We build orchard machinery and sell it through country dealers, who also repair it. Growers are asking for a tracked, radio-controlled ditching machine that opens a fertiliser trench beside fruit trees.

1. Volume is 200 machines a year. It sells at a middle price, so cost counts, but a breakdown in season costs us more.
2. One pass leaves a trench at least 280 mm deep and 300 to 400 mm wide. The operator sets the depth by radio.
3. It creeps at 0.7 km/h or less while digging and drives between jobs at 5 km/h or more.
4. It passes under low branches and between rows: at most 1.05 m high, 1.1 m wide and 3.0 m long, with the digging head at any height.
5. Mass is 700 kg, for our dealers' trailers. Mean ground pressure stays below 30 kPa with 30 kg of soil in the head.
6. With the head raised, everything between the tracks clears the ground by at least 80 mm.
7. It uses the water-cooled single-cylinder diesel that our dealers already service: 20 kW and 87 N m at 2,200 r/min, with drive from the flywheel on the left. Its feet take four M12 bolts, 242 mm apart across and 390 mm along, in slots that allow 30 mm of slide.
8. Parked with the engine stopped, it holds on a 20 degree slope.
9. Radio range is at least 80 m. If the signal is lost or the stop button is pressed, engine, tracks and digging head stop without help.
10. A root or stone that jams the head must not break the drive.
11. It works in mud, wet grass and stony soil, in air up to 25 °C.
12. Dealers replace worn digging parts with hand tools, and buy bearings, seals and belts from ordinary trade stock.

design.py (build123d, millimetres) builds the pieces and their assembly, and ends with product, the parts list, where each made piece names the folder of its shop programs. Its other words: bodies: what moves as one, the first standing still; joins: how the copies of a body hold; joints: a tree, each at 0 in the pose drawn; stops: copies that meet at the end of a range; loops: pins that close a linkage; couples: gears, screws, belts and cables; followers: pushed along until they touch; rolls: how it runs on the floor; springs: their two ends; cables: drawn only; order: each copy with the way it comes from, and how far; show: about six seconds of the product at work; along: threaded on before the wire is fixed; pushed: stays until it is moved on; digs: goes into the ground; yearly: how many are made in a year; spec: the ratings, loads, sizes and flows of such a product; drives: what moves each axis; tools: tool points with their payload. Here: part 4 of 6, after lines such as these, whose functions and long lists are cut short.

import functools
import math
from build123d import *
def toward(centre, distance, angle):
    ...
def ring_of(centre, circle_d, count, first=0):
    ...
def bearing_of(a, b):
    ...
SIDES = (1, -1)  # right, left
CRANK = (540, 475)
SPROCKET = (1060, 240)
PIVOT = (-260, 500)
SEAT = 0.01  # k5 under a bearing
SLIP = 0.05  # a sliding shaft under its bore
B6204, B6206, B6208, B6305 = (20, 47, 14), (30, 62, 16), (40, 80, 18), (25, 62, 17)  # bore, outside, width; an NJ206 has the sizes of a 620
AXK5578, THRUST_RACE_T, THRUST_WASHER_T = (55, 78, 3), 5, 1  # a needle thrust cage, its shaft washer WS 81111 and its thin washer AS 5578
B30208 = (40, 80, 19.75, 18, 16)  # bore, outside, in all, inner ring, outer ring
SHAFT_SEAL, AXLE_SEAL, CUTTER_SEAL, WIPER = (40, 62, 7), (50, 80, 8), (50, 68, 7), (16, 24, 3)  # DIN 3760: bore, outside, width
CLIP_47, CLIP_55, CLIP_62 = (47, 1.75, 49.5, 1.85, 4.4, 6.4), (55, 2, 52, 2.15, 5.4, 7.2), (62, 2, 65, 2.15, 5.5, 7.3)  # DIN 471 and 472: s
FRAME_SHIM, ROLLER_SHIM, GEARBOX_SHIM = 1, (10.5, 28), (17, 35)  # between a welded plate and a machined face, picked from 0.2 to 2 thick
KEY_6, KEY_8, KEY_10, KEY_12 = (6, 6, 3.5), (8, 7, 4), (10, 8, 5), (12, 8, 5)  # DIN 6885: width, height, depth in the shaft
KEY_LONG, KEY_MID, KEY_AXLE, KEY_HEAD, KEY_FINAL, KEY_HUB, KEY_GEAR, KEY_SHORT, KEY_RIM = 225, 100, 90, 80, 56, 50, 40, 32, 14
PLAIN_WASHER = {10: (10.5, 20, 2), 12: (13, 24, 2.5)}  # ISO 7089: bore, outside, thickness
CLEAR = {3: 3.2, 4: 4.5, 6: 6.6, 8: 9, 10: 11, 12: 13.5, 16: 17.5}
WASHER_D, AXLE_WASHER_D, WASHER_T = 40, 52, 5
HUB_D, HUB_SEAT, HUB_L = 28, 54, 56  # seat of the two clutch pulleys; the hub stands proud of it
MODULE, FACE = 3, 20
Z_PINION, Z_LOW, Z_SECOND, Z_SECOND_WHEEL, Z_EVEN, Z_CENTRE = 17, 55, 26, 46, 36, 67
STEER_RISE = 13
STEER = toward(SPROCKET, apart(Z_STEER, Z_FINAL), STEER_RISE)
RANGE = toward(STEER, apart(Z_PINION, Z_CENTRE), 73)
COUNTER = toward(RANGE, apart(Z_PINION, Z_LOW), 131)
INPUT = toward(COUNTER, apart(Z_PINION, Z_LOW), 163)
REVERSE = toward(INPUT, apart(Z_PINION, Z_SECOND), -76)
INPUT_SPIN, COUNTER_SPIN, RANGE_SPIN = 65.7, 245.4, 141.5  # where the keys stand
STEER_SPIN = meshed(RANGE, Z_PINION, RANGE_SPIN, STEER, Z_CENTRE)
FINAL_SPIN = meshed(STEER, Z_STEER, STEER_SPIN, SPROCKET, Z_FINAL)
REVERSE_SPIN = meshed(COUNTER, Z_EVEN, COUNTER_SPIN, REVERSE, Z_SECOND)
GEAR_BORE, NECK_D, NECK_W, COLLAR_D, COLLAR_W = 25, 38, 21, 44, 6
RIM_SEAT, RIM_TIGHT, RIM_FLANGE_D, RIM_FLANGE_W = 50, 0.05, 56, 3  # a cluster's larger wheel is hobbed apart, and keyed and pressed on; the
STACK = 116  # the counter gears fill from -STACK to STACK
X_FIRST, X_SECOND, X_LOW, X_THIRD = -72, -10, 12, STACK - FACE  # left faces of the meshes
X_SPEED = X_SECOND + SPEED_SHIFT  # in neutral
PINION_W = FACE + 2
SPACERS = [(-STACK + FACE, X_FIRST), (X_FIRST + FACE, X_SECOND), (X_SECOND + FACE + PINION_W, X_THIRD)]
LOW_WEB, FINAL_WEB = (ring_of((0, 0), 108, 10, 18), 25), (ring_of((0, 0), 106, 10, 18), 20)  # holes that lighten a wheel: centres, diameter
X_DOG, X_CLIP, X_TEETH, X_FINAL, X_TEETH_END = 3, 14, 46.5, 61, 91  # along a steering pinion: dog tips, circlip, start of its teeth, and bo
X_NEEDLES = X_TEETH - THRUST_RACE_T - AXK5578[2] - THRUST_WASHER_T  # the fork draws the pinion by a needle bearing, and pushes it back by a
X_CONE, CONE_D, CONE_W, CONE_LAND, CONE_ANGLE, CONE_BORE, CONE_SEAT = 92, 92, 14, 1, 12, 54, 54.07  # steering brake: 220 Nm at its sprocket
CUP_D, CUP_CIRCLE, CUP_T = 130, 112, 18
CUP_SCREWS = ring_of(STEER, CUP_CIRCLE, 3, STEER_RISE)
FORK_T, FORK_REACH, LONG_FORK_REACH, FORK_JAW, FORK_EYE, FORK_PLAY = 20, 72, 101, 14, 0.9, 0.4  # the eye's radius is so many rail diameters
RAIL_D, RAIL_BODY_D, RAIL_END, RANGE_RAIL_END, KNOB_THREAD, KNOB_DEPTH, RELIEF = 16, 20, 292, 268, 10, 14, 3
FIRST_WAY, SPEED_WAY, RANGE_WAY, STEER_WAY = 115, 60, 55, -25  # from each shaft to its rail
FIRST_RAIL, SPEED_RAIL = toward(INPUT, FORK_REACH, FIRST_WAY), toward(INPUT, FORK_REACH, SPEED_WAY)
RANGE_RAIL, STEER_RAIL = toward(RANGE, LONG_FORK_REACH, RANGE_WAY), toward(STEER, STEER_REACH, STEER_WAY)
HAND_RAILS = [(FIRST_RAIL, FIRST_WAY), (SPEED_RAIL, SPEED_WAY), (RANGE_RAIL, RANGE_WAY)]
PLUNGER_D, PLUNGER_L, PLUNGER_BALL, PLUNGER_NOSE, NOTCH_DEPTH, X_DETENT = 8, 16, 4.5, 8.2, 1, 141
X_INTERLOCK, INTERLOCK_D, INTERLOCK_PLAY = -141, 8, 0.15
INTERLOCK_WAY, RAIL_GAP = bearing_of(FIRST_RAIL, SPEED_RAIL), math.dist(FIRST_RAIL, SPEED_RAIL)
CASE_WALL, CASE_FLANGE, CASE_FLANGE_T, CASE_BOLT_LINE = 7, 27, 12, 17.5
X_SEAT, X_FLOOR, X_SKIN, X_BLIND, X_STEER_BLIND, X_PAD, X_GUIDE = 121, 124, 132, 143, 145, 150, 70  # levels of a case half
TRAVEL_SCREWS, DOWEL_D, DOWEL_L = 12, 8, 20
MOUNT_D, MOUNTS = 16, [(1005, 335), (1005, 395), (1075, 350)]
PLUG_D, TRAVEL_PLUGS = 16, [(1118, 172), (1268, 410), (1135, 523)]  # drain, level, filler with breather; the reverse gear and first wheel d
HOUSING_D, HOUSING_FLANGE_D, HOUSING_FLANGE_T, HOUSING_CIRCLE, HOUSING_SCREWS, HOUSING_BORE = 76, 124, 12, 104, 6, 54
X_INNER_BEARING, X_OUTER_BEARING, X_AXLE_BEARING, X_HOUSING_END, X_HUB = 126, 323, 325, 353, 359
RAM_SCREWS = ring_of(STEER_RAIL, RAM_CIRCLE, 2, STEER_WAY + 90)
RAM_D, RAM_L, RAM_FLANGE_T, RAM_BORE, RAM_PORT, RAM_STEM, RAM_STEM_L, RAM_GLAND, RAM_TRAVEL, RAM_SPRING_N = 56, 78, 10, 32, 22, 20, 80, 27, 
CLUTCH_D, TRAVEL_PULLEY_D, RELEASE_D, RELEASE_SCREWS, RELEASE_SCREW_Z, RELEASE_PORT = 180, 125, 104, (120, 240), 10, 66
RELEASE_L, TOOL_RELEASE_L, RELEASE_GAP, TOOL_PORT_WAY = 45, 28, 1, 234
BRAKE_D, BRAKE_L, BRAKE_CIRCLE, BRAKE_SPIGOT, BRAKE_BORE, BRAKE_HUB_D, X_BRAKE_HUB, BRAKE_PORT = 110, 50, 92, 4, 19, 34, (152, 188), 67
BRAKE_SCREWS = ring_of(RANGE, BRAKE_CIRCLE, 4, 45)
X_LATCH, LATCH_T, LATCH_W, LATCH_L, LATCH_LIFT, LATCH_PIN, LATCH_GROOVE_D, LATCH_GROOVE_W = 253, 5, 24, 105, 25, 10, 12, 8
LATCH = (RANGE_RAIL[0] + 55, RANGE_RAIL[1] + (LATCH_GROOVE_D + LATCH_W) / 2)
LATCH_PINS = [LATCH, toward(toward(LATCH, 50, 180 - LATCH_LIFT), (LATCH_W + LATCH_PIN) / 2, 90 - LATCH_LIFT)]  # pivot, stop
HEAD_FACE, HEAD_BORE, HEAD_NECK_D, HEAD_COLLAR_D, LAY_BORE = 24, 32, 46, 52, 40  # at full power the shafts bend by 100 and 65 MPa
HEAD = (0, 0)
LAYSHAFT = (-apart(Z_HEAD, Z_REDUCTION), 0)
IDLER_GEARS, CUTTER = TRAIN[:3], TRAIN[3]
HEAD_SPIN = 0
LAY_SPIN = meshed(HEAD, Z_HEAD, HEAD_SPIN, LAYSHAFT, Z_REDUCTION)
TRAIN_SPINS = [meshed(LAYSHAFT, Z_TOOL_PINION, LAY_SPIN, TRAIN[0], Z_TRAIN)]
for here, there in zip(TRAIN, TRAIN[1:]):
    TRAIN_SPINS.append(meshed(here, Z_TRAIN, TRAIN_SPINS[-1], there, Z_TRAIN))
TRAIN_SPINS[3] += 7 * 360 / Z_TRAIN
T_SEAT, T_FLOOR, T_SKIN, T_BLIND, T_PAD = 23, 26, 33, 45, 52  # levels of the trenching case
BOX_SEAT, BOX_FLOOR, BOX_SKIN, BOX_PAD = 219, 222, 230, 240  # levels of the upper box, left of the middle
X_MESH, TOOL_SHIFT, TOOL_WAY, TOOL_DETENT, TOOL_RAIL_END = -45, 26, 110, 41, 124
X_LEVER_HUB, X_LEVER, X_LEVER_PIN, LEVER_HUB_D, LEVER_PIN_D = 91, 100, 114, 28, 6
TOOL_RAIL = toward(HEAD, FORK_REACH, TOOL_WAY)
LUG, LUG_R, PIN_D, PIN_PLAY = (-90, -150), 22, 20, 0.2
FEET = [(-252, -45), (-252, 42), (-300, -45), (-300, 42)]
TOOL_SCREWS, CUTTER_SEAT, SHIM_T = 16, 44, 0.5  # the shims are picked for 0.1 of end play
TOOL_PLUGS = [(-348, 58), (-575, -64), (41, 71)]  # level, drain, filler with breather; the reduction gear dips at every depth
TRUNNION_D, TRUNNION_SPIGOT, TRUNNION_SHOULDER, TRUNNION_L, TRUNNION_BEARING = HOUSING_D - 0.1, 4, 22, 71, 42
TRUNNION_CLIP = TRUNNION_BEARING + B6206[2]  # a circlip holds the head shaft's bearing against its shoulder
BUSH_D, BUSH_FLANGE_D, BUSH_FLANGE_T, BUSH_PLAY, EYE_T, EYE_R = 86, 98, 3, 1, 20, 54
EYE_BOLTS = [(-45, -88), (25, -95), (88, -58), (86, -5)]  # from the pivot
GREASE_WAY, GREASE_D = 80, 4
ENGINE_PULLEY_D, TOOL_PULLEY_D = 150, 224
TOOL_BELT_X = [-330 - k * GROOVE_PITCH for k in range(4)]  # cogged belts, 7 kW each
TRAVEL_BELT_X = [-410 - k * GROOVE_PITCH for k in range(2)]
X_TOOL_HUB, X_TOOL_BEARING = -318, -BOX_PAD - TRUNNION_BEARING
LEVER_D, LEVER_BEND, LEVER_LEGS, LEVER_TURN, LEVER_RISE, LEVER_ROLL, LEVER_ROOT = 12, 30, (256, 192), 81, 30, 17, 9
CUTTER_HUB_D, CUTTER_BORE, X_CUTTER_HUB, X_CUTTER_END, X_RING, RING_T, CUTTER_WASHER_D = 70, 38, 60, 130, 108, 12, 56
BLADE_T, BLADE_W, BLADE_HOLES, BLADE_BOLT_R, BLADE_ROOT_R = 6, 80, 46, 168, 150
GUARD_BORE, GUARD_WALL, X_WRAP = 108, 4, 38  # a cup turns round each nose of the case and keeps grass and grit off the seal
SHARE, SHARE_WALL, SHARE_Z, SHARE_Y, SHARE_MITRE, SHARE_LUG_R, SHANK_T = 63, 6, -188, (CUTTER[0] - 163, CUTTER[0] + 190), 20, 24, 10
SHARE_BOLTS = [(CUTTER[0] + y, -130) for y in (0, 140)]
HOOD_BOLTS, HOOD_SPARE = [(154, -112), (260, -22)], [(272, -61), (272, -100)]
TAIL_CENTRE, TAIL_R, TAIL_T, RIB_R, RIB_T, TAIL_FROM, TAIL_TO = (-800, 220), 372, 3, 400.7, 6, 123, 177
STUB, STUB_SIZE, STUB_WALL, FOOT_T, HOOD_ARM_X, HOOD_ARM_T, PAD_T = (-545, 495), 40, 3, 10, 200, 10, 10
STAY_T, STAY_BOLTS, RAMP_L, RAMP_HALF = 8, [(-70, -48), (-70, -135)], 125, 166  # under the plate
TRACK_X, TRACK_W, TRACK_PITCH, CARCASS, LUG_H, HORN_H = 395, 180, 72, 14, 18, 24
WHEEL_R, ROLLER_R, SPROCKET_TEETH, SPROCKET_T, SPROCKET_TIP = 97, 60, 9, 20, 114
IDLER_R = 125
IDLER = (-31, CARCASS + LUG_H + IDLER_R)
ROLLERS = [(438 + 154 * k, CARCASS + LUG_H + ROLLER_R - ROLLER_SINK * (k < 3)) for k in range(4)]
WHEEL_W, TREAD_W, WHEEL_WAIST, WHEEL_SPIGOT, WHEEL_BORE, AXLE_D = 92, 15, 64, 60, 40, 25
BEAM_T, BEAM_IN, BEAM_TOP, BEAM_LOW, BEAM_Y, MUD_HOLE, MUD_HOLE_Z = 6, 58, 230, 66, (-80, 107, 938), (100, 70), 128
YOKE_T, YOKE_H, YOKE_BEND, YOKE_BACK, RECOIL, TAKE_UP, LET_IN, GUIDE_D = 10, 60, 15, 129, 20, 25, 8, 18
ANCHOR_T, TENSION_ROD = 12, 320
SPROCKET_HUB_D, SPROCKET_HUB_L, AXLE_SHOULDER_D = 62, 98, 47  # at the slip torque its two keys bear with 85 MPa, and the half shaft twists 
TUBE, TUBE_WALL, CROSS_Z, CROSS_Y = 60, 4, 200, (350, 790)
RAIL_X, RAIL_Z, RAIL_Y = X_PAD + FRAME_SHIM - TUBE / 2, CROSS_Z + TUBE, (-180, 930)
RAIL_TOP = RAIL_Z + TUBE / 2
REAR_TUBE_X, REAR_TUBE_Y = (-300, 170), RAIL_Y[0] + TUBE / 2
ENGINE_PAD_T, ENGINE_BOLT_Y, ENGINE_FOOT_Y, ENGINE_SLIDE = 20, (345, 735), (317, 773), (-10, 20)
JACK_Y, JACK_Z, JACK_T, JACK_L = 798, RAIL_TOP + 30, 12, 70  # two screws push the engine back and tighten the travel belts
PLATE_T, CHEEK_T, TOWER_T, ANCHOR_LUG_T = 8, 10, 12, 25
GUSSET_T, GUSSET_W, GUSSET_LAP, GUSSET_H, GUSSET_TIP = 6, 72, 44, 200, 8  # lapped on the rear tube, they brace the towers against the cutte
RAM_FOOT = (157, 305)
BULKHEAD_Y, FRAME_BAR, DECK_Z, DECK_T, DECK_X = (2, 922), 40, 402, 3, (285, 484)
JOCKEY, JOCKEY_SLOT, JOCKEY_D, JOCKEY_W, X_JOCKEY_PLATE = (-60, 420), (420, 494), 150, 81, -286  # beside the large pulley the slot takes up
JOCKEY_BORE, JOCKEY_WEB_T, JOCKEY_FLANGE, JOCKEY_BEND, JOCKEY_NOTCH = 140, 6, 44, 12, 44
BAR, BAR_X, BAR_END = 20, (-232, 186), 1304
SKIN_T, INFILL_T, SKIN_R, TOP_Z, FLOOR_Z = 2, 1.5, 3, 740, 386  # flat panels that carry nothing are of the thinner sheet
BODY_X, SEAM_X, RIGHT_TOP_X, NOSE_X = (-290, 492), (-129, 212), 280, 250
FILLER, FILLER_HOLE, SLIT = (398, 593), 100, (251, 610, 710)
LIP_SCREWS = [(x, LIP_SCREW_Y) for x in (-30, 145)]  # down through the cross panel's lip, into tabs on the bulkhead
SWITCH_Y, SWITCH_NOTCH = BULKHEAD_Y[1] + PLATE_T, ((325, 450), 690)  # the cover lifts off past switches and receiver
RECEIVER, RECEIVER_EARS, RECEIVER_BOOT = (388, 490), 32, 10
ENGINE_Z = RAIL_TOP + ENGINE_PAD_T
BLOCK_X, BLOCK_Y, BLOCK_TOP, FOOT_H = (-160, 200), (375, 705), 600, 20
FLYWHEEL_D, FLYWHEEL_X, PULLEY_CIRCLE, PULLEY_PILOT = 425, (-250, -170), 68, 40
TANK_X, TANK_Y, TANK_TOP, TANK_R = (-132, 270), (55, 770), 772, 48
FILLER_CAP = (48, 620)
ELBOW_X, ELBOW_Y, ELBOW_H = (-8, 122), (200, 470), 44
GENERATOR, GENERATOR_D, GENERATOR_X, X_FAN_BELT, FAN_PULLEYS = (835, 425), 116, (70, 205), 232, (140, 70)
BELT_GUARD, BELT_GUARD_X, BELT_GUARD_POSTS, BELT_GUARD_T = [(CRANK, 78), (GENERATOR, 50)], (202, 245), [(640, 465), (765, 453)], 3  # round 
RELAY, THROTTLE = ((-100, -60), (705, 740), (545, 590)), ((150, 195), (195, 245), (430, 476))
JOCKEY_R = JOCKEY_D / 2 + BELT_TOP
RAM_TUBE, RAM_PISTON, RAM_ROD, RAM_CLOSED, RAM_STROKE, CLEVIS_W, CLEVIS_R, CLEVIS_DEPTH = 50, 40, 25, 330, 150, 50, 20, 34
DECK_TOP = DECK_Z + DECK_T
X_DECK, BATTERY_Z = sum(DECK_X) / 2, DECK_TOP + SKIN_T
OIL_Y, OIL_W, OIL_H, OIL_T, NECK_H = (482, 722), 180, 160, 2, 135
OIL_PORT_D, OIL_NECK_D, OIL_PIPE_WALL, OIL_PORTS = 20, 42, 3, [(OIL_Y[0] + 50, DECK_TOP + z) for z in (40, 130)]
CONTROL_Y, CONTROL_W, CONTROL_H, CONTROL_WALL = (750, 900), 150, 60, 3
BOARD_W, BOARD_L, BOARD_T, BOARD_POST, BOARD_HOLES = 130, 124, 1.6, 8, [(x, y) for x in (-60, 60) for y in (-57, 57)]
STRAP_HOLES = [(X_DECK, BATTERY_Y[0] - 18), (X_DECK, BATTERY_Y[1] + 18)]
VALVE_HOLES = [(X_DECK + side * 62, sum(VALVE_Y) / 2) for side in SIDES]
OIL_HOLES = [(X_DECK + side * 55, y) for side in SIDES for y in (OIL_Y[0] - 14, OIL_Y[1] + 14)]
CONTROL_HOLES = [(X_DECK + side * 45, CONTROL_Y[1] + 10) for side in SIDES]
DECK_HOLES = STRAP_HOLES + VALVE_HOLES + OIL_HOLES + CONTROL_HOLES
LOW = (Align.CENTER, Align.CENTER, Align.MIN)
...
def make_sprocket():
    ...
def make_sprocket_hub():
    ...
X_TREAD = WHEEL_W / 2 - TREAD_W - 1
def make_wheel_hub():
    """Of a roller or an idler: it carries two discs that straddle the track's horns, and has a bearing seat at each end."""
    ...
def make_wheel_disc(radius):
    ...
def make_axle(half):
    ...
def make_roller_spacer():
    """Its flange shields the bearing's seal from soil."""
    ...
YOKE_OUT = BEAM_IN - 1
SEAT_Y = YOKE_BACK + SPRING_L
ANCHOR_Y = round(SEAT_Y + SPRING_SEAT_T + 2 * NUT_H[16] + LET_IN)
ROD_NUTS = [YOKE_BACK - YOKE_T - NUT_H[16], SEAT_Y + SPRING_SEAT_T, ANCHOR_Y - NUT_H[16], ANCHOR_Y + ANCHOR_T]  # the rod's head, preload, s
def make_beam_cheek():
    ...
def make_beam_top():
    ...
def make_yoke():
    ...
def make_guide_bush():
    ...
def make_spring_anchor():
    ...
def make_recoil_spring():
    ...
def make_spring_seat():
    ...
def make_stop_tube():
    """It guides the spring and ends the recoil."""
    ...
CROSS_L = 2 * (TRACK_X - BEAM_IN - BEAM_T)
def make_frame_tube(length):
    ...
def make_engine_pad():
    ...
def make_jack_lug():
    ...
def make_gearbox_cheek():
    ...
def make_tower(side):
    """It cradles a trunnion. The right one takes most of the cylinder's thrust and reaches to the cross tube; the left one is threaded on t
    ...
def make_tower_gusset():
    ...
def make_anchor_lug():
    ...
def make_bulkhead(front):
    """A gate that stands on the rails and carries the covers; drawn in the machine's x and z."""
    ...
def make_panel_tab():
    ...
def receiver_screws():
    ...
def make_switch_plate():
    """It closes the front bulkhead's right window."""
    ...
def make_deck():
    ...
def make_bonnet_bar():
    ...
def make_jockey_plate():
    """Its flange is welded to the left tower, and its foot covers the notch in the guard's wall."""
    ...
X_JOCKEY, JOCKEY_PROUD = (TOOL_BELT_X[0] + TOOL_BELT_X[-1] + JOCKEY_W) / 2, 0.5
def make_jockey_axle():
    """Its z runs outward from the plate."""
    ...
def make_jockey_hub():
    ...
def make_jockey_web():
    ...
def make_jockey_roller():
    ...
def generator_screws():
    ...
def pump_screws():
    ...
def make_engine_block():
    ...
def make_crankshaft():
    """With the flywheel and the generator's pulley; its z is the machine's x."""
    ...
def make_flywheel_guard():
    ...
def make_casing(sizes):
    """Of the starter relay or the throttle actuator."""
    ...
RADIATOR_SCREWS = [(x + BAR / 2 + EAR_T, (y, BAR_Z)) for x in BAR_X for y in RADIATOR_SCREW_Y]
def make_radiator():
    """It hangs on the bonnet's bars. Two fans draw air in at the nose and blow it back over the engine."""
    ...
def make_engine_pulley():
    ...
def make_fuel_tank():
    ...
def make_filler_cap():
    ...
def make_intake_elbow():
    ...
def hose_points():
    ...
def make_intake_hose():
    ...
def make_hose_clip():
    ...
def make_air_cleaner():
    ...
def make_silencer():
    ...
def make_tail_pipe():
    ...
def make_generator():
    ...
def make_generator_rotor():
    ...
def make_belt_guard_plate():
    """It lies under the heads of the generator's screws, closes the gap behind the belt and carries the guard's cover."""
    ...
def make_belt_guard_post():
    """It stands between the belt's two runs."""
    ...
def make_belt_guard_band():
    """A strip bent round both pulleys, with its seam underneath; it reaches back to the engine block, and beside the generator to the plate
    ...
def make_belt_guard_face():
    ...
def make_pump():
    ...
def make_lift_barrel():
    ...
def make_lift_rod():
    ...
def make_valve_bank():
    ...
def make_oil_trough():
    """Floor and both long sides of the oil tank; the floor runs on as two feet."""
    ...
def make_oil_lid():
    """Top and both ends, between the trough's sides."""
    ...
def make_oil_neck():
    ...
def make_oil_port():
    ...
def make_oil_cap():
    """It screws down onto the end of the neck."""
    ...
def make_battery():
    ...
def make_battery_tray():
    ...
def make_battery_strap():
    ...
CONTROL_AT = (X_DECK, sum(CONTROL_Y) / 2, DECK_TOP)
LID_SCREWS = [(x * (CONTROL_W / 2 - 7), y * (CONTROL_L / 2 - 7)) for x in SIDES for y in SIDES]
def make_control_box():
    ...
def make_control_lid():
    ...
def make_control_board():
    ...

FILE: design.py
def make_receiver():
    with BuildPart() as receiver:
        Box(50, 80, 22, align=LOW)
        fillet(receiver.edges().filter_by(Axis.Z), 5)
        add([rod((0, 38, 14), (0, 135, 14), 8), rod((0, 0, -8), (0, 0, 1), RECEIVER_BOOT)])  # aerial, and the boot of its lead
        extrude(outline(corners(-RECEIVER_EARS - 8, RECEIVER_EARS + 8, -10, 10), 4, [(side * RECEIVER_EARS, 0) for side in SIDES], CLEAR[4]), 4)
    return receiver.part


def make_switch(head):
    """A panel switch for a 22 mm hole, with the panel's face on z = 0."""
    with BuildPart() as switch:
        revolve(spindle(-42, [(22, 0), (30, 6), (18, 16)], lead=0), Axis.Z)
        with Locations((0, 0, 16)):
            if head == "mushroom":
                Cylinder(20, 14, align=LOW)
                fillet(switch.edges().group_by(Axis.Z)[-1], 8)
            else:
                Box(44, 10, 18, align=LOW)
    return switch.part


def make_switch_nut():
    with BuildPart() as nut:
        with BuildSketch():
            RegularPolygon(13.5, 6, major_radius=False)
            Circle(11, mode=Mode.SUBTRACT)
        extrude(amount=4)
    return nut.part


# ---- Where the copies stand ----
UP, DOWN, RIGHT, LEFT, AHEAD, BEHIND = [0, 0, 1], [0, 0, -1], [1, 0, 0], [-1, 0, 0], [0, 1, 0], [0, -1, 0]
HERE = Location()
ZERO = (0, 0)
AXLES = [(side, SPROCKET) for side in SIDES] + [(-1, INPUT)]
CLUSTERS = [at(X_SPEED, INPUT, INPUT_SPIN), at(X_LOW + CLUSTER_L, RANGE, RANGE_SPIN, -1)]
WHEELS = [(side * TRACK_X, centre) for side in SIDES for centre in ROLLERS + [IDLER]]
HAND_FORKS = [(X_FIRST + FACE, INPUT, FIRST_WAY), (X_SPEED + FACE, INPUT, SPEED_WAY), (X_LOW + FACE, RANGE, RANGE_WAY)]
X_EYES = [T_PAD + TRUNNION_SHOULDER + BUSH_PLAY + BUSH_FLANGE_T, -BOX_PAD - TRUNNION_SHOULDER - BUSH_PLAY - BUSH_FLANGE_T]
TRUNNIONS = [(T_PAD, 1), (-BOX_PAD, -1)]
RAM_HEAD = from_arm(LUG)
RAM_WAY = bearing_of(RAM_FOOT, RAM_HEAD)
RAM_OUT = math.dist(RAM_FOOT, RAM_HEAD) - RAM_CLOSED
RAM = Location(Plane((0, *RAM_FOOT), x_dir=(0, *toward(ZERO, 1, RAM_WAY)), z_dir=(0, *toward(ZERO, 1, RAM_WAY - 90))))
LEVER = ARM * Location(Plane((X_LEVER, *TOOL_RAIL), x_dir=(0, *toward(ZERO, 1, 180 - LEVER_RISE)), z_dir=(0, *toward(ZERO, 1, 270 - LEVER_RISE)))) * Rot(-LEVER_ROLL, 0, 0)
DETENTS = [(HERE, X_DETENT, c, way) for c, way in HAND_RAILS] + [(ARM, TOOL_DETENT, TOOL_RAIL, TOOL_WAY)]
TOOL_BELT = [(CRANK, ENGINE_PULLEY_D / 2), (PIVOT, TOOL_PULLEY_D / 2), (JOCKEY, -JOCKEY_R)]
TRAVEL_BELT = [(CRANK, TRAVEL_PULLEY_D / 2), (INPUT, CLUTCH_D / 2)]
FAN_BELT = [(CRANK, FAN_PULLEYS[0] / 2), (GENERATOR, FAN_PULLEYS[1] / 2)]
BLADE_SEATS = blade_seats(1) + blade_seats(-1)
BLADE_SPOTS = [seat * Pos(BLADE_BOLT_R, side * BLADE_HOLES / 2, 0) for seat in BLADE_SEATS for side in SIDES]
BOARD_AT = Pos(*CONTROL_AT) * Pos(0, 0, CONTROL_WALL + BOARD_POST)
LID_AT = Pos(*CONTROL_AT) * Pos(0, 0, CONTROL_H)
RELEASE_AT = at(RELEASE_GAP + RELEASE_L - X_HUB, INPUT, 90, -1)
TOOL_RELEASE_AT = ARM * at(X_TOOL_HUB + RELEASE_GAP + TOOL_RELEASE_L, HEAD, TOOL_PORT_WAY, -1)
COLLAR_SCREWS = [place * facing((*toward(ZERO, d / 2 + 12, way), RELEASE_SCREW_Z), (*toward(ZERO, 1, way), 0)) for place, d in ((RELEASE_AT, HOUSING_D), (TOOL_RELEASE_AT, TRUNNION_D)) for way in RELEASE_SCREWS]
WIPERS = [at(side * X_PAD, c, 0, -side) for side in SIDES for c, _ in HAND_RAILS] + [ARM * at(x, TOOL_RAIL, 0, -way) for x, way in TRUNNIONS]
STAY_SPOTS = [HOOD * at(side * HOOD_ARM_X, spot, 0, side) for side in SIDES for spot in STAY_BOLTS]
X_CHEEK = X_PAD + FRAME_SHIM
JOCKEY_END = at(X_JOCKEY - JOCKEY_W - JOCKEY_PROUD, JOCKEY, 0, -1)
ENGINE_FEET = [Pos(side * RAIL_X, y, ENGINE_Z + FOOT_H) for side in SIDES for y in ENGINE_BOLT_Y]
INTERLOCK_FROM = (RAIL_D - SLIP + INTERLOCK_PLAY) / 2
THIN_DECK_BOLTS = [(c, 2 * SKIN_T) for c in STRAP_HOLES] + [(c, OIL_T) for c in OIL_HOLES] + [(c, 4) for c in CONTROL_HOLES]

# Bearings, each at the face that it starts from: (place, body of the inner ring, body of the outer ring)
WHEEL_BODIES = [f"{side} {name}" for side in ("right", "left") for name in ("roller 1", "roller 2", "roller 3", "roller 4", "idler")]
WHEEL_BEARINGS = [(at(x + way * (WHEEL_W / 2 - B6204[2]), c, 0, way), body.replace("idler", "yoke") if "idler" in body else "frame", body) for (x, c), body in zip(WHEELS, WHEEL_BODIES) for way in SIDES]
WHEEL_BEARINGS += [(at(x, JOCKEY), "frame", "jockey") for x in (X_JOCKEY - B6204[2], X_JOCKEY - JOCKEY_W)]
SMALL_BEARINGS = [(at(side * X_SEAT, c, 0, side), body, "frame") for c, body in ((COUNTER, "countershaft"), (RANGE, "range shaft")) for side in SIDES]
SMALL_BEARINGS += [(at(X_SEAT, INPUT), "input shaft", "frame"), (ARM * at(X_LAY_BEARING, LAYSHAFT), "layshaft", "arm")]
SPROCKET_BODIES = list(zip(SIDES, ("right sprocket", "left sprocket")))
AXLE_BEARINGS = [(at(side * x, SPROCKET, 0, side), body, "frame") for side, body in SPROCKET_BODIES for x in (X_INNER_BEARING, X_AXLE_BEARING)]
SEALED_BEARINGS = [(at(-X_OUTER_BEARING, INPUT, 0, -1), "input shaft", "frame"), (ARM * at(X_TOOL_BEARING, HEAD, 0, -1), "head shaft", "arm")]  # no oil reaches these; their lip seals are packed with grease
BIG_BEARINGS = [(at(-X_INNER_BEARING, INPUT, 0, -1), "input shaft", "frame")]
ROLLER_BEARINGS = [(ARM * at(side * T_SEAT, c, 0, side), f"idler gear {k}", "arm") for k, c in enumerate(IDLER_GEARS, 1) for side in SIDES]
ROLLER_BEARINGS += [(ARM * at(T_SEAT, LAYSHAFT), "layshaft", "arm")] + [(at(side * X_SEAT, STEER, 0, side), "steering shaft", "frame") for side in SIDES]
HEAD_BEARINGS = [(ARM * at(T_SEAT, HEAD), "head shaft", "arm")]

# Washers on shaft ends: (place, body)
AXLE_ENDS = [(at(side * x, SPROCKET, 0, side * way), body) for x, way in ((X_HUB + SPROCKET_HUB_L, 1), (X_FINAL, -1)) for side, body in SPROCKET_BODIES]
ENDS = [(at(-X_HUB - HUB_L, INPUT, 0, -1), "input shaft")]
ENDS += [(ARM * at(X_TOOL_HUB - HUB_L, HEAD, 0, -1), "head shaft")] + [(at(CLEVIS_W / 2 + PIN_PLAY, c), body) for c, body in ((RAM_FOOT, "lift barrel"), (RAM_HEAD, "lift rod"))]
CUTTER_ENDS = [ARM * at(side * X_CUTTER_END, CUTTER, 0, side) for side in SIDES]


def radial(frame, x, centre, way, r):
    return frame * facing((x, *toward(centre, r, way)), (0, *toward(ZERO, 1, way)))


def each(piece, places):
    return [place * piece for place in places]


if __name__ == "__main__":
    assembly = Compound(children=[
        *each(make_frame_tube(CROSS_L), [at(-CROSS_L / 2, (y, CROSS_Z)) for y in CROSS_Y]),  # Cross tube
        at(REAR_TUBE_X[0], (REAR_TUBE_Y, CROSS_Z)) * make_frame_tube(REAR_TUBE_X[1] - REAR_TUBE_X[0]),  # Rear tube-1
        *each(make_frame_tube(RAIL_Y[1] - RAIL_Y[0]), [Pos(side * RAIL_X, RAIL_Y[0], RAIL_Z) * Rot(-90, 0, 0) for side in SIDES]),  # Frame rail
        *each(make_beam_cheek(), [at(side * (TRACK_X + way * (BEAM_IN + BEAM_T / 2)) - BEAM_T / 2, ZERO) for side in SIDES for way in (-1, 1)]),  # Beam cheek
        *each(make_beam_top(), [Pos(side * TRACK_X, 0, BEAM_TOP - BEAM_T) for side in SIDES]),  # Beam top
        *each(make_spring_anchor(), [Pos(side * TRACK_X, ANCHOR_Y + ANCHOR_T, IDLER[1]) * Rot(90, 0, 0) for side in SIDES]),  # Spring anchor
        *each(make_engine_pad(), [Pos(side * RAIL_X, y, RAIL_TOP) for side in SIDES for y in ENGINE_BOLT_Y]),  # Engine pad
        *each(make_jack_lug(), [Pos(side * RAIL_X, JACK_Y + JACK_T, JACK_Z) * Rot(90, 0, 0) for side in SIDES]),  # Jack lug
        *each(make_gearbox_cheek(), [at(x, ZERO) for x in (X_CHEEK, -X_CHEEK - CHEEK_T)]),  # Gearbox cheek
        at(X_EYES[0] - TOWER_T, ZERO) * make_tower(1),  # Right tower-1
        at(X_EYES[1], ZERO) * make_tower(-1),  # Left tower-1
        *each(make_tower_gusset(), [Pos(x, RAIL_Y[0], CROSS_Z - GUSSET_LAP / 2) * Rot(90, 0, 0) for x in (X_EYES[0], X_EYES[1] + TOWER_T)]),  # Tower gusset
        at(-ANCHOR_LUG_T / 2, ZERO) * make_anchor_lug(),  # Cylinder lug-1
        Pos(0, BULKHEAD_Y[0] + PLATE_T, 0) * Rot(90, 0, 0) * make_bulkhead(False),  # Rear bulkhead-1
        *each(make_panel_tab(), [Pos(*c, TOP_Z - SKIN_T - PLATE_T) for c in LIP_SCREWS]),  # Panel tab
        Pos(0, BULKHEAD_Y[1] + PLATE_T, 0) * Rot(90, 0, 0) * make_bulkhead(True),  # Front bulkhead-1
        Pos(0, SWITCH_Y, 0) * Rot(90, 0, 0) * make_switch_plate(),  # Switch plate-1
        make_deck(),  # Deck-1
        *each(make_bonnet_bar(), [Pos(x, BULKHEAD_Y[1] + PLATE_T, TOP_Z - SKIN_T - BAR / 2) * Rot(-90, 0, 0) for x in BAR_X]),  # Bonnet bar
        make_jockey_plate(),  # Jockey plate-1
        *each(make_track(), [at(side * TRACK_X, ZERO) for side in SIDES]),  # Track
        *each(make_wheel_hub(), [at(x, c) for x, c in WHEELS]),  # Wheel hub
        *each(make_wheel_disc(ROLLER_R), [at(x + way * X_TREAD, c, 0, way) for x, c in WHEELS if c != IDLER for way in SIDES]),  # Roller disc
        *each(make_axle(BEAM_IN - FRAME_SHIM), [at(x, c) for x, c in WHEELS if c != IDLER]),  # Roller axle
        *each(make_roller_spacer(), [at(x + way * WHEEL_W / 2, c, 0, way) for x, c in WHEELS if c != IDLER for way in SIDES]),  # Roller spacer
        *each(make_ring(*ROLLER_SHIM, FRAME_SHIM), [at(x + way * BEAM_IN, c, 0, -way) for x, c in WHEELS if c != IDLER for way in SIDES]),  # Roller shim
        *each(make_bolt(10, 25), [at(x + way * (BEAM_IN + BEAM_T), c, 0, way) for x, c in WHEELS if c != IDLER for way in SIDES]),  # Roller bolt
        *each(make_wheel_disc(IDLER_R), [at(side * TRACK_X + way * X_TREAD, IDLER, 0, way) for side in SIDES for way in SIDES]),  # Idler disc
        *each(make_axle(YOKE_OUT - YOKE_T), [at(side * TRACK_X, IDLER) for side in SIDES]),  # Idler axle
        *each(make_inner_ring(B6204), [place for place, _, _ in WHEEL_BEARINGS]),  # Wheel bearing inner
        *each(make_outer_ring(B6204), [place for place, _, _ in WHEEL_BEARINGS]),  # Wheel bearing outer
        *each(make_yoke(), [Pos(side * TRACK_X, *IDLER) for side in SIDES]),  # Yoke
        *each(make_guide_bush(), [at(side * TRACK_X + way * YOKE_OUT, IDLER, 0, way) for side in SIDES for way in SIDES]),  # Guide bush
        *each(make_bolt(10, 35), [at(side * TRACK_X + way * (BEAM_IN + BEAM_T + 3.5), IDLER, 0, way) for side in SIDES for way in SIDES]),  # Idler bolt
        *each(make_recoil_spring(), [facing((side * TRACK_X, YOKE_BACK, IDLER[1]), AHEAD) for side in SIDES]),  # Recoil spring
        *each(make_spring_seat(), [facing((side * TRACK_X, SEAT_Y, IDLER[1]), AHEAD) for side in SIDES]),  # Spring seat
        *each(make_stop_tube(), [facing((side * TRACK_X, SEAT_Y, IDLER[1]), BEHIND) for side in SIDES]),  # Stop tube
        *each(make_stud(16, TENSION_ROD), [facing((side * TRACK_X, ROD_NUTS[0] - 1, IDLER[1]), BEHIND) for side in SIDES]),  # Tension rod
        *each(make_nut(16), [facing((side * TRACK_X, y, IDLER[1]), AHEAD) for side in SIDES for y in ROD_NUTS]),  # Tension nut
        *each(make_sprocket(), [at(side * TRACK_X, SPROCKET, sprocket_spin(), side) for side in SIDES]),  # Sprocket
        *each(make_sprocket_hub(), [at(side * X_HUB, SPROCKET, FINAL_SPIN, side) for side in SIDES]),  # Sprocket hub
        at(0, ZERO) * make_travel_case(1),  # Right travel case-1
        at(0, ZERO) * make_travel_case(-1),  # Left travel case-1
        *each(make_cap_screw(8, 25), [at(CASE_FLANGE_T, c) for c in travel_joint()[0]] + [ARM * at(CASE_FLANGE_T, c) for c in tool_joint()[0]]),  # Case screw
        *each(make_dowel(DOWEL_D + SEAT, DOWEL_L), [at(-DOWEL_L / 2, c) for c in travel_joint()[1]] + [ARM * at(-DOWEL_L / 2, c) for c in tool_joint()[1]]),  # Case dowel
        *each(make_oil_plug(), [at(X_PAD, c) for c in TRAVEL_PLUGS[:2]] + [ARM * at(T_PAD, c) for c in TOOL_PLUGS[:2]]),  # Oil plug
        *each(make_breather(), [at(X_PAD, TRAVEL_PLUGS[2]), ARM * at(T_PAD, TOOL_PLUGS[2])]),  # Breather plug
        *each(make_ring(RAIL_D - SLIP, *WIPER[1:]), WIPERS),  # Rail wiper
        *each(make_ring(*GEARBOX_SHIM, FRAME_SHIM), [at(side * X_PAD, c, 0, side) for side in SIDES for c in MOUNTS]),  # Gearbox shim
        *each(make_bolt(MOUNT_D, 35), [at(side * (X_CHEEK + CHEEK_T), c, 0, side) for side in SIDES for c in MOUNTS]),  # Gearbox bolt
        *each(make_axle_housing(), [at(side * X_PAD, SPROCKET, 0, side) for side in SIDES]),  # Axle housing
        at(-X_PAD, INPUT, 0, -1) * make_input_housing(),  # Input housing-1
        *each(make_cap_screw(8, 30), [at(side * (X_PAD + HOUSING_FLANGE_T), p, 0, side) for side, c in AXLES for p in housing_screws(c)]),  # Housing screw
        *each(make_seal(SHAFT_SEAL), [at(1 - X_HOUSING_END, INPUT), ARM * at(-BOX_PAD - TRUNNION_L + 1, HEAD)]),  # Shaft seal
        *each(make_seal_sleeve(), [at(-X_HUB, INPUT), ARM * at(X_TOOL_HUB, HEAD)]),  # Seal sleeve
        *each(make_seal(AXLE_SEAL), [at(side * (X_HOUSING_END - 1), SPROCKET, 0, -side) for side in SIDES]),  # Axle seal
        *each(make_axle_sleeve(), [at(side * X_HUB, SPROCKET, 0, -side) for side in SIDES]),  # Axle sleeve
        *each(make_inner_ring(B6208), [place for place, _, _ in AXLE_BEARINGS]),  # Axle bearing inner
        *each(make_outer_ring(B6208), [place for place, _, _ in AXLE_BEARINGS]),  # Axle bearing outer
        *each(make_inner_ring(B6206), [place for place, _, _ in SEALED_BEARINGS]),  # Sealed bearing inner
        *each(make_outer_ring(B6206), [place for place, _, _ in SEALED_BEARINGS]),  # Sealed bearing outer
        *each(make_inner_ring(B6204), [place for place, _, _ in SMALL_BEARINGS]),  # Small bearing inner
        *each(make_outer_ring(B6204), [place for place, _, _ in SMALL_BEARINGS]),  # Small bearing outer
        BIG_BEARINGS[0][0] * make_inner_ring(B6206),  # Big bearing inner-1
        BIG_BEARINGS[0][0] * make_outer_ring(B6206),  # Big bearing outer-1
        *each(make_inner_ring(B6206), [place for place, _, _ in ROLLER_BEARINGS]),  # Roller bearing inner
        *each(make_outer_ring(B6206), [place for place, _, _ in ROLLER_BEARINGS]),  # Roller bearing outer
        HEAD_BEARINGS[0][0] * make_inner_ring(B6305),  # Head bearing inner-1
        HEAD_BEARINGS[0][0] * make_outer_ring(B6305),  # Head bearing outer-1
        at(0, INPUT, INPUT_SPIN) * make_input_shaft(),  # Input shaft-1
        at(0, COUNTER, COUNTER_SPIN) * make_countershaft(),  # Countershaft-1
        at(0, RANGE, RANGE_SPIN) * make_range_shaft(),  # Range shaft-1
        at(0, STEER, STEER_SPIN) * make_steering_shaft(),  # Steering shaft-1
        *each(make_half_shaft(), [at(0, SPROCKET, FINAL_SPIN, side) for side in SIDES]),  # Half shaft
        *each(make_key(KEY_8, KEY_LONG), [key_at(0, c, spin, GEAR_BORE, KEY_8) for c, spin in ((INPUT, INPUT_SPIN), (COUNTER, COUNTER_SPIN))]),  # Long key
        key_at(X_RANGE_KEY, RANGE, RANGE_SPIN, GEAR_BORE, KEY_8) * make_key(KEY_8, KEY_MID),  # Feather key-1
        *each(make_key(KEY_8, KEY_HUB), [key_at(-X_HUB_KEY, INPUT, INPUT_SPIN, HUB_D, KEY_8), ARM * key_at(X_TOOL_HUB_KEY, HEAD, HEAD_SPIN, HUB_D, KEY_8)]),  # Hub key
        *each(make_key(KEY_12, KEY_AXLE), [key_at(side * X_AXLE_KEY, SPROCKET, FINAL_SPIN + turn, B6208[0], KEY_12) for side in SIDES for turn in (0, 180)]),  # Axle key
        *each(make_key(KEY_12, KEY_FINAL), [key_at(side * X_FINAL_KEY, SPROCKET, FINAL_SPIN + turn, B6208[0], KEY_12) for side in SIDES for turn in (0, 180)]),  # Final key
        at(X_FIRST, INPUT, INPUT_SPIN) * make_sliding_pinion(),  # Sliding pinion-1
        at(X_FIRST + FACE + NECK_W, INPUT) * make_pinion_collar(),  # Pinion collar-1
        CLUSTERS[0] * make_cluster("Speed cluster", Z_SECOND),  # Speed cluster-1
        CLUSTERS[0] * Pos(0, 0, FACE + NECK_W) * make_cluster_wheel("Speed wheel", Z_EVEN),  # Speed wheel-1
        CLUSTERS[1] * make_cluster("Range cluster", Z_EVEN),  # Range cluster-1
        CLUSTERS[1] * Pos(0, 0, FACE + NECK_W) * make_cluster_wheel("Range wheel", Z_LOW, LOW_WEB),  # Range wheel-1
        *each(make_key(KEY_6, KEY_RIM), [place * key_seat(RIM_SEAT, KEY_6, RIM_KEYWAY[3]) for place in CLUSTERS]),  # Cluster key
        *each(make_plain_gear("Third wheel", Z_EVEN), [at(x, COUNTER, COUNTER_SPIN) for x in (-STACK, X_THIRD)]),  # Third wheel
        at(X_FIRST, COUNTER, COUNTER_SPIN) * make_plain_gear("First wheel", Z_LOW, web=LOW_WEB),  # First wheel-1
        at(X_SECOND, COUNTER, COUNTER_SPIN) * make_plain_gear("Second wheel", Z_SECOND_WHEEL),  # Second wheel-1
        at(X_SECOND + FACE, COUNTER, COUNTER_SPIN) * make_plain_gear("Low pinion", Z_PINION, PINION_W),  # Low pinion-1
        at(SPACERS[0][0], COUNTER, COUNTER_SPIN) * make_spacer(0),  # Short spacer-1
        at(SPACERS[1][0], COUNTER, COUNTER_SPIN) * make_spacer(1),  # Middle spacer-1
        at(SPACERS[2][0], COUNTER, COUNTER_SPIN) * make_spacer(2),  # Long spacer-1
        *each(make_thrust_ring(), [at(side * STACK, COUNTER, 0, side) for side in SIDES]),  # Thrust ring
        at(-X_SEAT, REVERSE, REVERSE_SPIN) * make_reverse_gear(),  # Reverse gear-1
        at(-X_SEAT, REVERSE) * make_ring(*REVERSE_BUSH),  # Reverse bush-1
        at(0, REVERSE) * make_reverse_pin(),  # Reverse pin-1
        at(-FACE / 2, STEER, STEER_SPIN) * make_centre_gear(),  # Centre gear-1
        *each(make_steering_pinion(), [at(side * X_DOG, STEER, STEER_SPIN, side) for side in SIDES]),  # Steering pinion
        *each(make_thrust_race(), [at(side * (X_TEETH - THRUST_RACE_T), STEER, 0, side) for side in SIDES]),  # Thrust bearing race
        *each(make_thrust_needles(), [at(side * X_NEEDLES, STEER, 0, side) for side in SIDES]),  # Thrust bearing cage
        *each(make_thrust_washer(), [at(side * (X_CLIP + CLIP_55[1]), STEER, 0, side) for side in SIDES]),  # Thrust washer
        *each(make_circlip(CLIP_55), [at(side * X_CLIP, STEER, 0, side) for side in SIDES]),  # Pinion circlip
        *each(make_brake_cone(), [at(side * X_CONE, STEER, 0, side) for side in SIDES]),  # Brake cone
        *each(make_brake_cup(), [at(side * (X_SEAT - CUP_T), STEER, STEER_RISE, side) for side in SIDES]),  # Brake cup
        *each(make_cap_screw(8, 35), [at(side * (X_SEAT - CUP_T), c, 0, -side) for side in SIDES for c in CUP_SCREWS]),  # Cup screw
        *each(make_final_gear(), [at(side * X_FINAL, SPROCKET, FINAL_SPIN, side) for side in SIDES]),  # Final gear
        *each(make_fork(), [at(x + 0.5, c, way) for x, c, way in HAND_FORKS[:2]]),  # Fork
        *each(make_steering_fork(), [at(side * (X_NEEDLES - FORK_T), STEER, STEER_WAY, side) for side in SIDES]),  # Steering fork

        ARM * at(X_MESH - HEAD_FACE - 0.5, HEAD, TOOL_WAY, -1) * make_tool_fork(),  # Tool fork-1
        at(HAND_FORKS[2][0] + 0.5, RANGE, RANGE_WAY) * make_fork(LONG_FORK_REACH),  # Range fork-1
        at(0, FIRST_RAIL) * make_first_rail(),  # First rail-1
        at(0, SPEED_RAIL) * make_speed_rail(),  # Speed rail-1
        at(0, RANGE_RAIL) * make_range_rail(),  # Range rail-1
        *each(make_steering_rail(), [at(0, STEER_RAIL, STEER_WAY - 90, side) for side in SIDES]),  # Steering rail
        *each(make_ball_knob(40), [at(RAIL_END, FIRST_RAIL), at(RAIL_END, SPEED_RAIL), at(RANGE_RAIL_END, RANGE_RAIL)]),  # Ball knob
        at(X_LATCH, LATCH, 180) * make_range_latch(),  # Range latch-1
        *each(make_shoulder_screw(), [at(NOSE_X, c) for c in LATCH_PINS]),  # Latch screw
        *each(make_nut(8, 2.4), [at(NOSE_X - SKIN_T, c, 0, -1) for c in LATCH_PINS]),  # Latch nut
        radial(HERE, X_INTERLOCK, FIRST_RAIL, INTERLOCK_WAY, INTERLOCK_FROM) * make_interlock_pin(),  # Interlock pin-1
        radial(HERE, X_INTERLOCK, FIRST_RAIL, INTERLOCK_WAY + 180, RAIL_D / 2 + 2) * make_dowel(INTERLOCK_D + SEAT, 8),  # Interlock plug-1
        *each(make_plunger_body(), [radial(*detent, PLUNGER_NOSE) for detent in DETENTS]),  # Detent body
        *each(make_plunger_ball(), [radial(*detent, (RAIL_D - SLIP + PLUNGER_BALL) / 2 - NOTCH_DEPTH) for detent in DETENTS]),  # Detent ball
        *each(make_steering_ram(), [at(side * X_PAD, STEER_RAIL, STEER_WAY + side * 90, side) for side in SIDES]),  # Steering cylinder
        *each(make_steering_ram_rod(), [at(side * X_PAD, STEER_RAIL, 0, side) for side in SIDES]),  # Steering piston
        *each(make_cap_screw(10, 100), [at(side * (X_PAD + RAM_STEM_L), STEER_RAIL, 0, side) for side in SIDES]),  # Piston screw
        *each(make_cap_screw(8, 25), [at(side * (X_PAD + RAM_FLANGE_T), c, 0, side) for side in SIDES for c in RAM_SCREWS]),  # Cylinder screw
        at(-X_PAD, RANGE, 90, -1) * make_parking_brake(),  # Parking brake-1
        at(-X_BRAKE_HUB[0], RANGE, RANGE_SPIN, -1) * make_brake_hub(),  # Brake hub-1
        key_at(X_BRAKE_KEY, RANGE, RANGE_SPIN, BRAKE_BORE, KEY_6) * make_key(KEY_6, KEY_SHORT),  # Brake key-1
        *each(make_cap_screw(8, 70), [at(-X_PAD - BRAKE_L, c, 0, -1) for c in BRAKE_SCREWS]),  # Brake screw
        at(-X_HUB, INPUT, INPUT_SPIN, -1) * make_clutch_pulley(CLUTCH_D, [-X_HUB - x for x in TRAVEL_BELT_X]),  # Clutch pulley-1
        RELEASE_AT * make_clutch_release(RELEASE_L),  # Clutch collar-1
        *each(make_set_screw(8, 12), COLLAR_SCREWS),  # Collar screw
        *each(make_end_washer(), [place for place, _ in ENDS] + [JOCKEY_END]),  # End washer
        *each(make_end_washer(AXLE_WASHER_D), [place for place, _ in AXLE_ENDS]),  # Axle washer
        *each(make_bolt(10, 25), [place * Pos(0, 0, WASHER_T) for place, _ in ENDS + AXLE_ENDS] + [place * Pos(0, 0, WASHER_T) for place in CUTTER_ENDS + [JOCKEY_END]]),  # End bolt
        ARM * at(0, ZERO) * make_tool_case(1),  # Right trenching case-1
        ARM * at(0, ZERO) * make_tool_case(-1),  # Left trenching case-1
        *each(make_trunnion(), [ARM * at(x, HEAD, 0, way) for x, way in TRUNNIONS]),  # Trunnion
        *each(make_cap_screw(8, 30), [ARM * at(x + way * HOUSING_FLANGE_T, c, 0, way) for x, way in TRUNNIONS for c in housing_screws(HEAD)]),  # Trunnion screw
        *each(make_pivot_bush(), [at(x, PIVOT, GREASE_WAY, side) for x, side in zip(X_EYES, SIDES)]),  # Pivot bush
        *each(make_pivot_eye(), [at(x, PIVOT) for x in (X_EYES[0], X_EYES[1] - EYE_T)]),  # Pivot eye
        *each(make_grease_nipple_nipple(), [radial(HERE, x + side * EYE_T / 2, PIVOT, GREASE_WAY, EYE_R) for x, side in zip(X_EYES, SIDES)]),  # Grease nipple
        *each(make_bolt(12, 35), [at(x + side * EYE_T, (PIVOT[0] + y, PIVOT[1] + z), 0, side) for x, side in zip(X_EYES, SIDES) for y, z in EYE_BOLTS]),  # Eye bolt
        ARM * at(0, HEAD, HEAD_SPIN) * make_head_shaft(),  # Head shaft-1
        ARM * key_at(X_TOOL_KEY, HEAD, HEAD_SPIN, HEAD_BORE, KEY_10) * make_key(KEY_10, KEY_HEAD),  # Head key-1
        ARM * at(X_MESH, HEAD, HEAD_SPIN, -1) * make_head_pinion(),  # Head pinion-1
        ARM * at(0, LAYSHAFT, LAY_SPIN) * make_layshaft(),  # Layshaft-1
        ARM * key_at(X_WHEEL_KEY, LAYSHAFT, LAY_SPIN, LAY_BORE, KEY_12) * make_key(KEY_12, KEY_SHORT),  # Short key-1
        ARM * at(X_MESH - HEAD_FACE, LAYSHAFT, LAY_SPIN) * make_reduction_gear(),  # Reduction gear-1
        ARM * at(-BOX_PAD - TRUNNION_CLIP, HEAD, 0, -1) * make_circlip(CLIP_62),  # Head circlip-1
        ARM * at(X_LAY_BEARING, LAYSHAFT, 0, -1) * make_circlip(CLIP_47),  # Layshaft circlip-1
        *each(make_bore_cap(), [ARM * at(-BOX_PAD, LAYSHAFT), at(-X_STEER_BLIND, STEER), at(-X_BLIND, COUNTER)]),  # Bore cap
        *each(make_idler_gear(), [ARM * at(-T_SEAT, c, spin) for c, spin in zip(IDLER_GEARS, TRAIN_SPINS)]),  # Idler gear
        *each(make_idler_shaft(), [ARM * at(0, c) for c in IDLER_GEARS]),  # Idler shaft
        ARM * at(-T_SEAT, CUTTER, TRAIN_SPINS[3]) * make_cutter_gear(),  # Cutter gear-1
        ARM * at(0, CUTTER, TRAIN_SPINS[3]) * make_cutter_shaft(),  # Cutter shaft-1
        *each(make_key(KEY_12, KEY_GEAR), [ARM * key_at(0, CUTTER, TRAIN_SPINS[3] + turn, CUTTER_SEAT, KEY_12) for turn in (0, 180)]),  # Gear key
        *each(make_key(KEY_10, KEY_HUB), [ARM * key_at(side * X_CUTTER_KEY, CUTTER, TRAIN_SPINS[3] + turn, CUTTER_BORE, KEY_10) for turn in (0, 180) for side in SIDES]),  # Cutter key
        *each(make_bearing_cup(), [ARM * at(side * (T_SEAT + B30208[2]), CUTTER, 0, -side) for side in SIDES]),  # Bearing cup
        *each(make_bearing_cone(), [ARM * at(side * (T_SEAT + B30208[2]), CUTTER, 0, -side) for side in SIDES]),  # Bearing cone
        *each(make_ring(70, B30208[1] - 0.1, SHIM_T), [ARM * at(side * (T_SEAT + B30208[2]), CUTTER, 0, side) for side in SIDES]),  # Bearing shim
        *each(make_seal(CUTTER_SEAL), [ARM * at(side * (T_PAD - 1), CUTTER, 0, -side) for side in SIDES]),  # Cutter seal
        *each(make_cutter_sleeve(), [ARM * at(side * X_CUTTER_SLEEVE, CUTTER, 0, side) for side in SIDES]),  # Cutter sleeve
        *each(make_wrap_guard(), [ARM * at(side * X_WRAP, CUTTER, 0, side) for side in SIDES]),  # Wrap guard
        ARM * Location(Plane((0, SHARE_Y[0], SHARE_Z), x_dir=(-1, 0, 1), z_dir=AHEAD)) * make_share(),  # Share-1
        ARM * at(CASE_FLANGE_T, ZERO) * make_share_shank(),  # Share shank-1
        *each(make_bolt(12, 50), [ARM * at(CASE_FLANGE_T + SHANK_T, c) for c in SHARE_BOLTS]),  # Share bolt
        *each(make_nut(12, 3.6), [ARM * at(-CASE_FLANGE_T, c, 0, -1) for c in SHARE_BOLTS]),  # Share nut
        ARM * at(0, TOOL_RAIL, -LEVER_RISE) * make_tool_rail(),  # Tool rail-1
        LEVER * make_tool_lever(),  # Tool lever-1
        ARM * at(0, TOOL_RAIL, 180 - LEVER_RISE) * make_lever_hub(),  # Lever hub-1
        radial(ARM, X_LEVER_PIN, TOOL_RAIL, 90 - LEVER_RISE, -LEVER_HUB_D / 2) * make_dowel(LEVER_PIN_D + SEAT, LEVER_HUB_D),  # Lever pin-1
        LEVER * facing((*lever_points()[2], 0), (*toward(ZERO, 1, LEVER_TURN), 0)) * Pos(0, 0, -KNOB_DEPTH) * make_ball_knob(40, LEVER_D),  # Lever knob-1
        ARM * at(X_TOOL_HUB, HEAD, HEAD_SPIN, -1) * make_clutch_pulley(TOOL_PULLEY_D, [X_TOOL_HUB - x for x in TOOL_BELT_X]),  # Tool pulley-1
        TOOL_RELEASE_AT * make_clutch_release(TOOL_RELEASE_L),  # Tool clutch collar-1
        RAM * make_lift_barrel(),  # Lift barrel-1
        RAM * Pos(RAM_OUT, 0, 0) * make_lift_rod(),  # Lift rod-1
        *each(make_cylinder_pin(), [at(-CLEVIS_W / 2, c) for c in (RAM_FOOT, RAM_HEAD)]),  # Cylinder pin
        *each(make_cutter_hub(), [ARM * at(side * X_CUTTER_HUB, CUTTER, TRAIN_SPINS[3], side) for side in SIDES]),  # Cutter hub
        *each(make_cutter_ring(), [ARM * at(side * X_RING, CUTTER, TRAIN_SPINS[3], side) for side in SIDES]),  # Cutter ring
        *each(make_end_washer(CUTTER_WASHER_D), CUTTER_ENDS),  # Cutter washer
        *each(make_blade(1), [seat * Pos(BLADE_ROOT_R, 0, 0) * blade_root().location.inverse() for seat in blade_seats(1)]),  # Right blade
        *each(make_blade(-1), [seat * Pos(BLADE_ROOT_R, 0, 0) * blade_root().location.inverse() for seat in blade_seats(-1)]),  # Left blade
        *each(make_bolt(12, 35), [spot * Pos(0, 0, BLADE_T) for spot in BLADE_SPOTS]),  # Blade bolt
        *each(make_nut(12, 3.6), [spot * Pos(0, 0, -RING_T) * Rot(180, 0, 0) for spot in BLADE_SPOTS]),  # Blade nut
        *each(make_hood_foot(), [ARM * at(x, ZERO) for x in (T_PAD, -T_PAD - FOOT_T)]),  # Hood foot
        *each(make_bolt(10, 25), [ARM * at(side * (T_PAD + FOOT_T), c, 0, side) for side in SIDES for c in FEET]),  # Foot bolt
        *each(make_hood_stub(), [at(side * (T_PAD + FOOT_T), STUB, 0, side) for side in SIDES]),  # Hood stub
        *each(make_hood_arm(), [at(x, STUB) for x in (HOOD_ARM_X, -HOOD_ARM_X - HOOD_ARM_T)]),  # Hood arm
        *each(make_hood_pad(), [pad_at(side) for side in SIDES]),  # Hood pad
        make_wing(1),  # Right wing-1
        make_wing(-1),  # Left wing-1
        HOOD * make_hood_plate(),  # Hood plate-1
        *each(make_hood_cheek(), [cheek_at(side) for side in SIDES]),  # Hood cheek
        *each(make_tail_rib(), [rib_at(side) for side in SIDES]),  # Tail rib
        Pos(0, *TAIL_CENTRE) * make_tail_sheet(),  # Tail sheet-1
        ramp_at() * make_tail_ramp(),  # Tail ramp-1
        *each(make_hood_stay(), [HOOD * at(x, ZERO) for x in (HOOD_ARM_X - STAY_T, -HOOD_ARM_X)]),  # Hood stay
        *each(make_bolt(12, 35), [spot * Pos(0, 0, HOOD_ARM_T) for spot in STAY_SPOTS]),  # Stay bolt
        *each(make_nut(12, 3.6), [spot * Pos(0, 0, -STAY_T) * Rot(180, 0, 0) for spot in STAY_SPOTS]),  # Stay nut
        Pos(0, TAIL_CENTRE[0], toward(TAIL_CENTRE, TAIL_R - TAIL_T, TAIL_TO)[1]) * make_tail_lip(),  # Tail lip-1
        *each(make_bolt(10, 16), [HOOD * Pos(side * x, y, 0) for side in SIDES for x, y in HOOD_BOLTS]),  # Hood bolt
        make_engine_block(),  # Engine block-1
        at(0, CRANK) * make_crankshaft(),  # Crankshaft-1
        make_fuel_tank(),  # Fuel tank-1
        Pos(*FILLER_CAP, TANK_TOP + 5) * make_filler_cap(),  # Filler cap-1
        make_intake_elbow(),  # Intake elbow-1
        make_intake_hose(),  # Intake hose-1
        at(ELBOW_X[1] + 3, hose_points()[0][1:]) * make_hose_clip(),  # Hose clip-1
        make_air_cleaner(),  # Air cleaner-1
        make_silencer(),  # Silencer-1
        make_tail_pipe(),  # Tail pipe-1
        at(0, CRANK) * make_flywheel_guard(),  # Flywheel guard-1
        make_casing(RELAY),  # Starter relay-1
        make_casing(THROTTLE),  # Throttle actuator-1
        make_radiator(),  # Radiator-1
        *each(make_bolt(8, 20), [at(*spot) for spot in RADIATOR_SCREWS]),  # Radiator screw
        *each(make_bolt(12, JACK_L), [facing((side * RAIL_X, ENGINE_FOOT_Y[1] + JACK_L, JACK_Z), AHEAD) for side in SIDES]),  # Jack screw
        *each(make_nut(12), [facing((side * RAIL_X, JACK_Y + JACK_T, JACK_Z), AHEAD) for side in SIDES]),  # Jack nut
        *each(make_ring(*PLAIN_WASHER[12]), ENGINE_FEET),  # Engine washer
        *each(make_bolt(12, 35), [foot * Pos(0, 0, PLAIN_WASHER[12][2]) for foot in ENGINE_FEET]),  # Engine bolt
        at(FLYWHEEL_X[0], CRANK, 0, -1) * make_engine_pulley(),  # Engine pulley-1
        *each(make_cap_screw(10, 30), [at(FLYWHEEL_X[0] - 14, c, 0, -1) for c in ring_of(CRANK, PULLEY_CIRCLE, 4)]),  # Pulley screw
        make_generator(),  # Generator-1
        at(0, GENERATOR) * make_generator_rotor(),  # Generator rotor-1
        *each(make_cap_screw(8, 25), [at(BLOCK_X[1] + 8 + BELT_GUARD_T, c) for c in generator_screws()]),  # Generator screw
        at(BLOCK_X[1] + 8, ZERO) * make_belt_guard_plate(),  # Belt guard plate-1
        *each(make_belt_guard_post(), [at(BLOCK_X[1] + 8 + BELT_GUARD_T, c) for c in BELT_GUARD_POSTS]),  # Belt guard post
        at(BELT_GUARD_X[0], ZERO) * make_belt_guard_band(),  # Belt guard band-1
        at(BELT_GUARD_X[1], ZERO) * make_belt_guard_face(),  # Belt guard face-1
        *each(make_bolt(8, 12), [at(BELT_GUARD_X[1] + INFILL_T, c) for c in BELT_GUARD_POSTS]),  # Belt guard screw
        make_pump(),  # Gear pump-1
        *each(make_cap_screw(8, 25), [at(BLOCK_X[1] + 10, c) for c in pump_screws()]),  # Pump screw
        at(X_FAN_BELT, ZERO) * make_belt(FAN_BELT, 13, 8, 3.3),  # Generator belt-1
        *each(make_belt(TOOL_BELT), [at(x, ZERO) for x in TOOL_BELT_X]),  # Tool belt
        *each(make_belt(TRAVEL_BELT), [at(x, ZERO) for x in TRAVEL_BELT_X]),  # Travel belt
        at(X_JOCKEY_PLATE, JOCKEY, 0, -1) * make_jockey_axle(),  # Jockey axle-1
        at(X_JOCKEY, JOCKEY, 0, -1) * make_jockey_hub(),  # Jockey hub-1
        at(X_JOCKEY - (JOCKEY_W + JOCKEY_WEB_T) / 2, JOCKEY) * make_jockey_web(),  # Jockey web-1
        at(X_JOCKEY, JOCKEY, 0, -1) * make_jockey_roller(),  # Jockey roller-1
        at(X_JOCKEY_PLATE + PLATE_T, JOCKEY) * make_ring(*PLAIN_WASHER[10]),  # Jockey washer-1
        at(X_JOCKEY_PLATE + PLATE_T + PLAIN_WASHER[10][2], JOCKEY) * make_bolt(10, 25),  # Jockey bolt-1
        make_battery_tray(),  # Battery tray-1
        make_battery(),  # Battery-1
        make_battery_strap(),  # Battery strap-1
        make_valve_bank(),  # Valve bank-1
        make_oil_trough(),  # Oil trough-1
        make_oil_lid(),  # Oil tank top-1
        Pos(*FILLER, DECK_TOP + OIL_H - OIL_T) * make_oil_neck(),  # Oil neck-1
        *each(make_oil_port(), [at(X_DECK - OIL_W / 2 + OIL_T, c, 0, -1) for c in OIL_PORTS]),  # Oil port
        Pos(*FILLER, DECK_TOP + OIL_H - OIL_T + NECK_H) * make_oil_cap(),  # Breather cap-1
        Pos(*CONTROL_AT) * make_control_box(),  # Control box-1
        BOARD_AT * make_control_board(),  # Control board-1
        *each(make_cap_screw(3, 8), [BOARD_AT * Pos(*c, BOARD_T) for c in BOARD_HOLES]),  # Board screw
        LID_AT * make_control_lid(),  # Control lid-1
        *each(make_cap_screw(4, 12), [LID_AT * Pos(*c, 4) for c in LID_SCREWS]),  # Lid screw
        Location(Plane((RECEIVER[0], SWITCH_Y, RECEIVER[1]), x_dir=LEFT, z_dir=AHEAD)) * make_receiver(),  # Radio receiver-1
        *each(make_cap_screw(4, 10), [facing((x, SWITCH_Y + 4, z), AHEAD) for x, z in receiver_screws()]),  # Receiver screw
        *each(make_bolt(8, 20), [Pos(*c, DECK_TOP + t) for c, t in THIN_DECK_BOLTS]),  # Deck bolt
        *each(make_bolt(8, 25), [Pos(*c, DECK_TOP + 10) for c in VALVE_HOLES]),  # Valve bolt
        *each(make_nut(8, 2.4), [facing((*c, DECK_Z), DOWN) for c in DECK_HOLES]),  # Deck nut
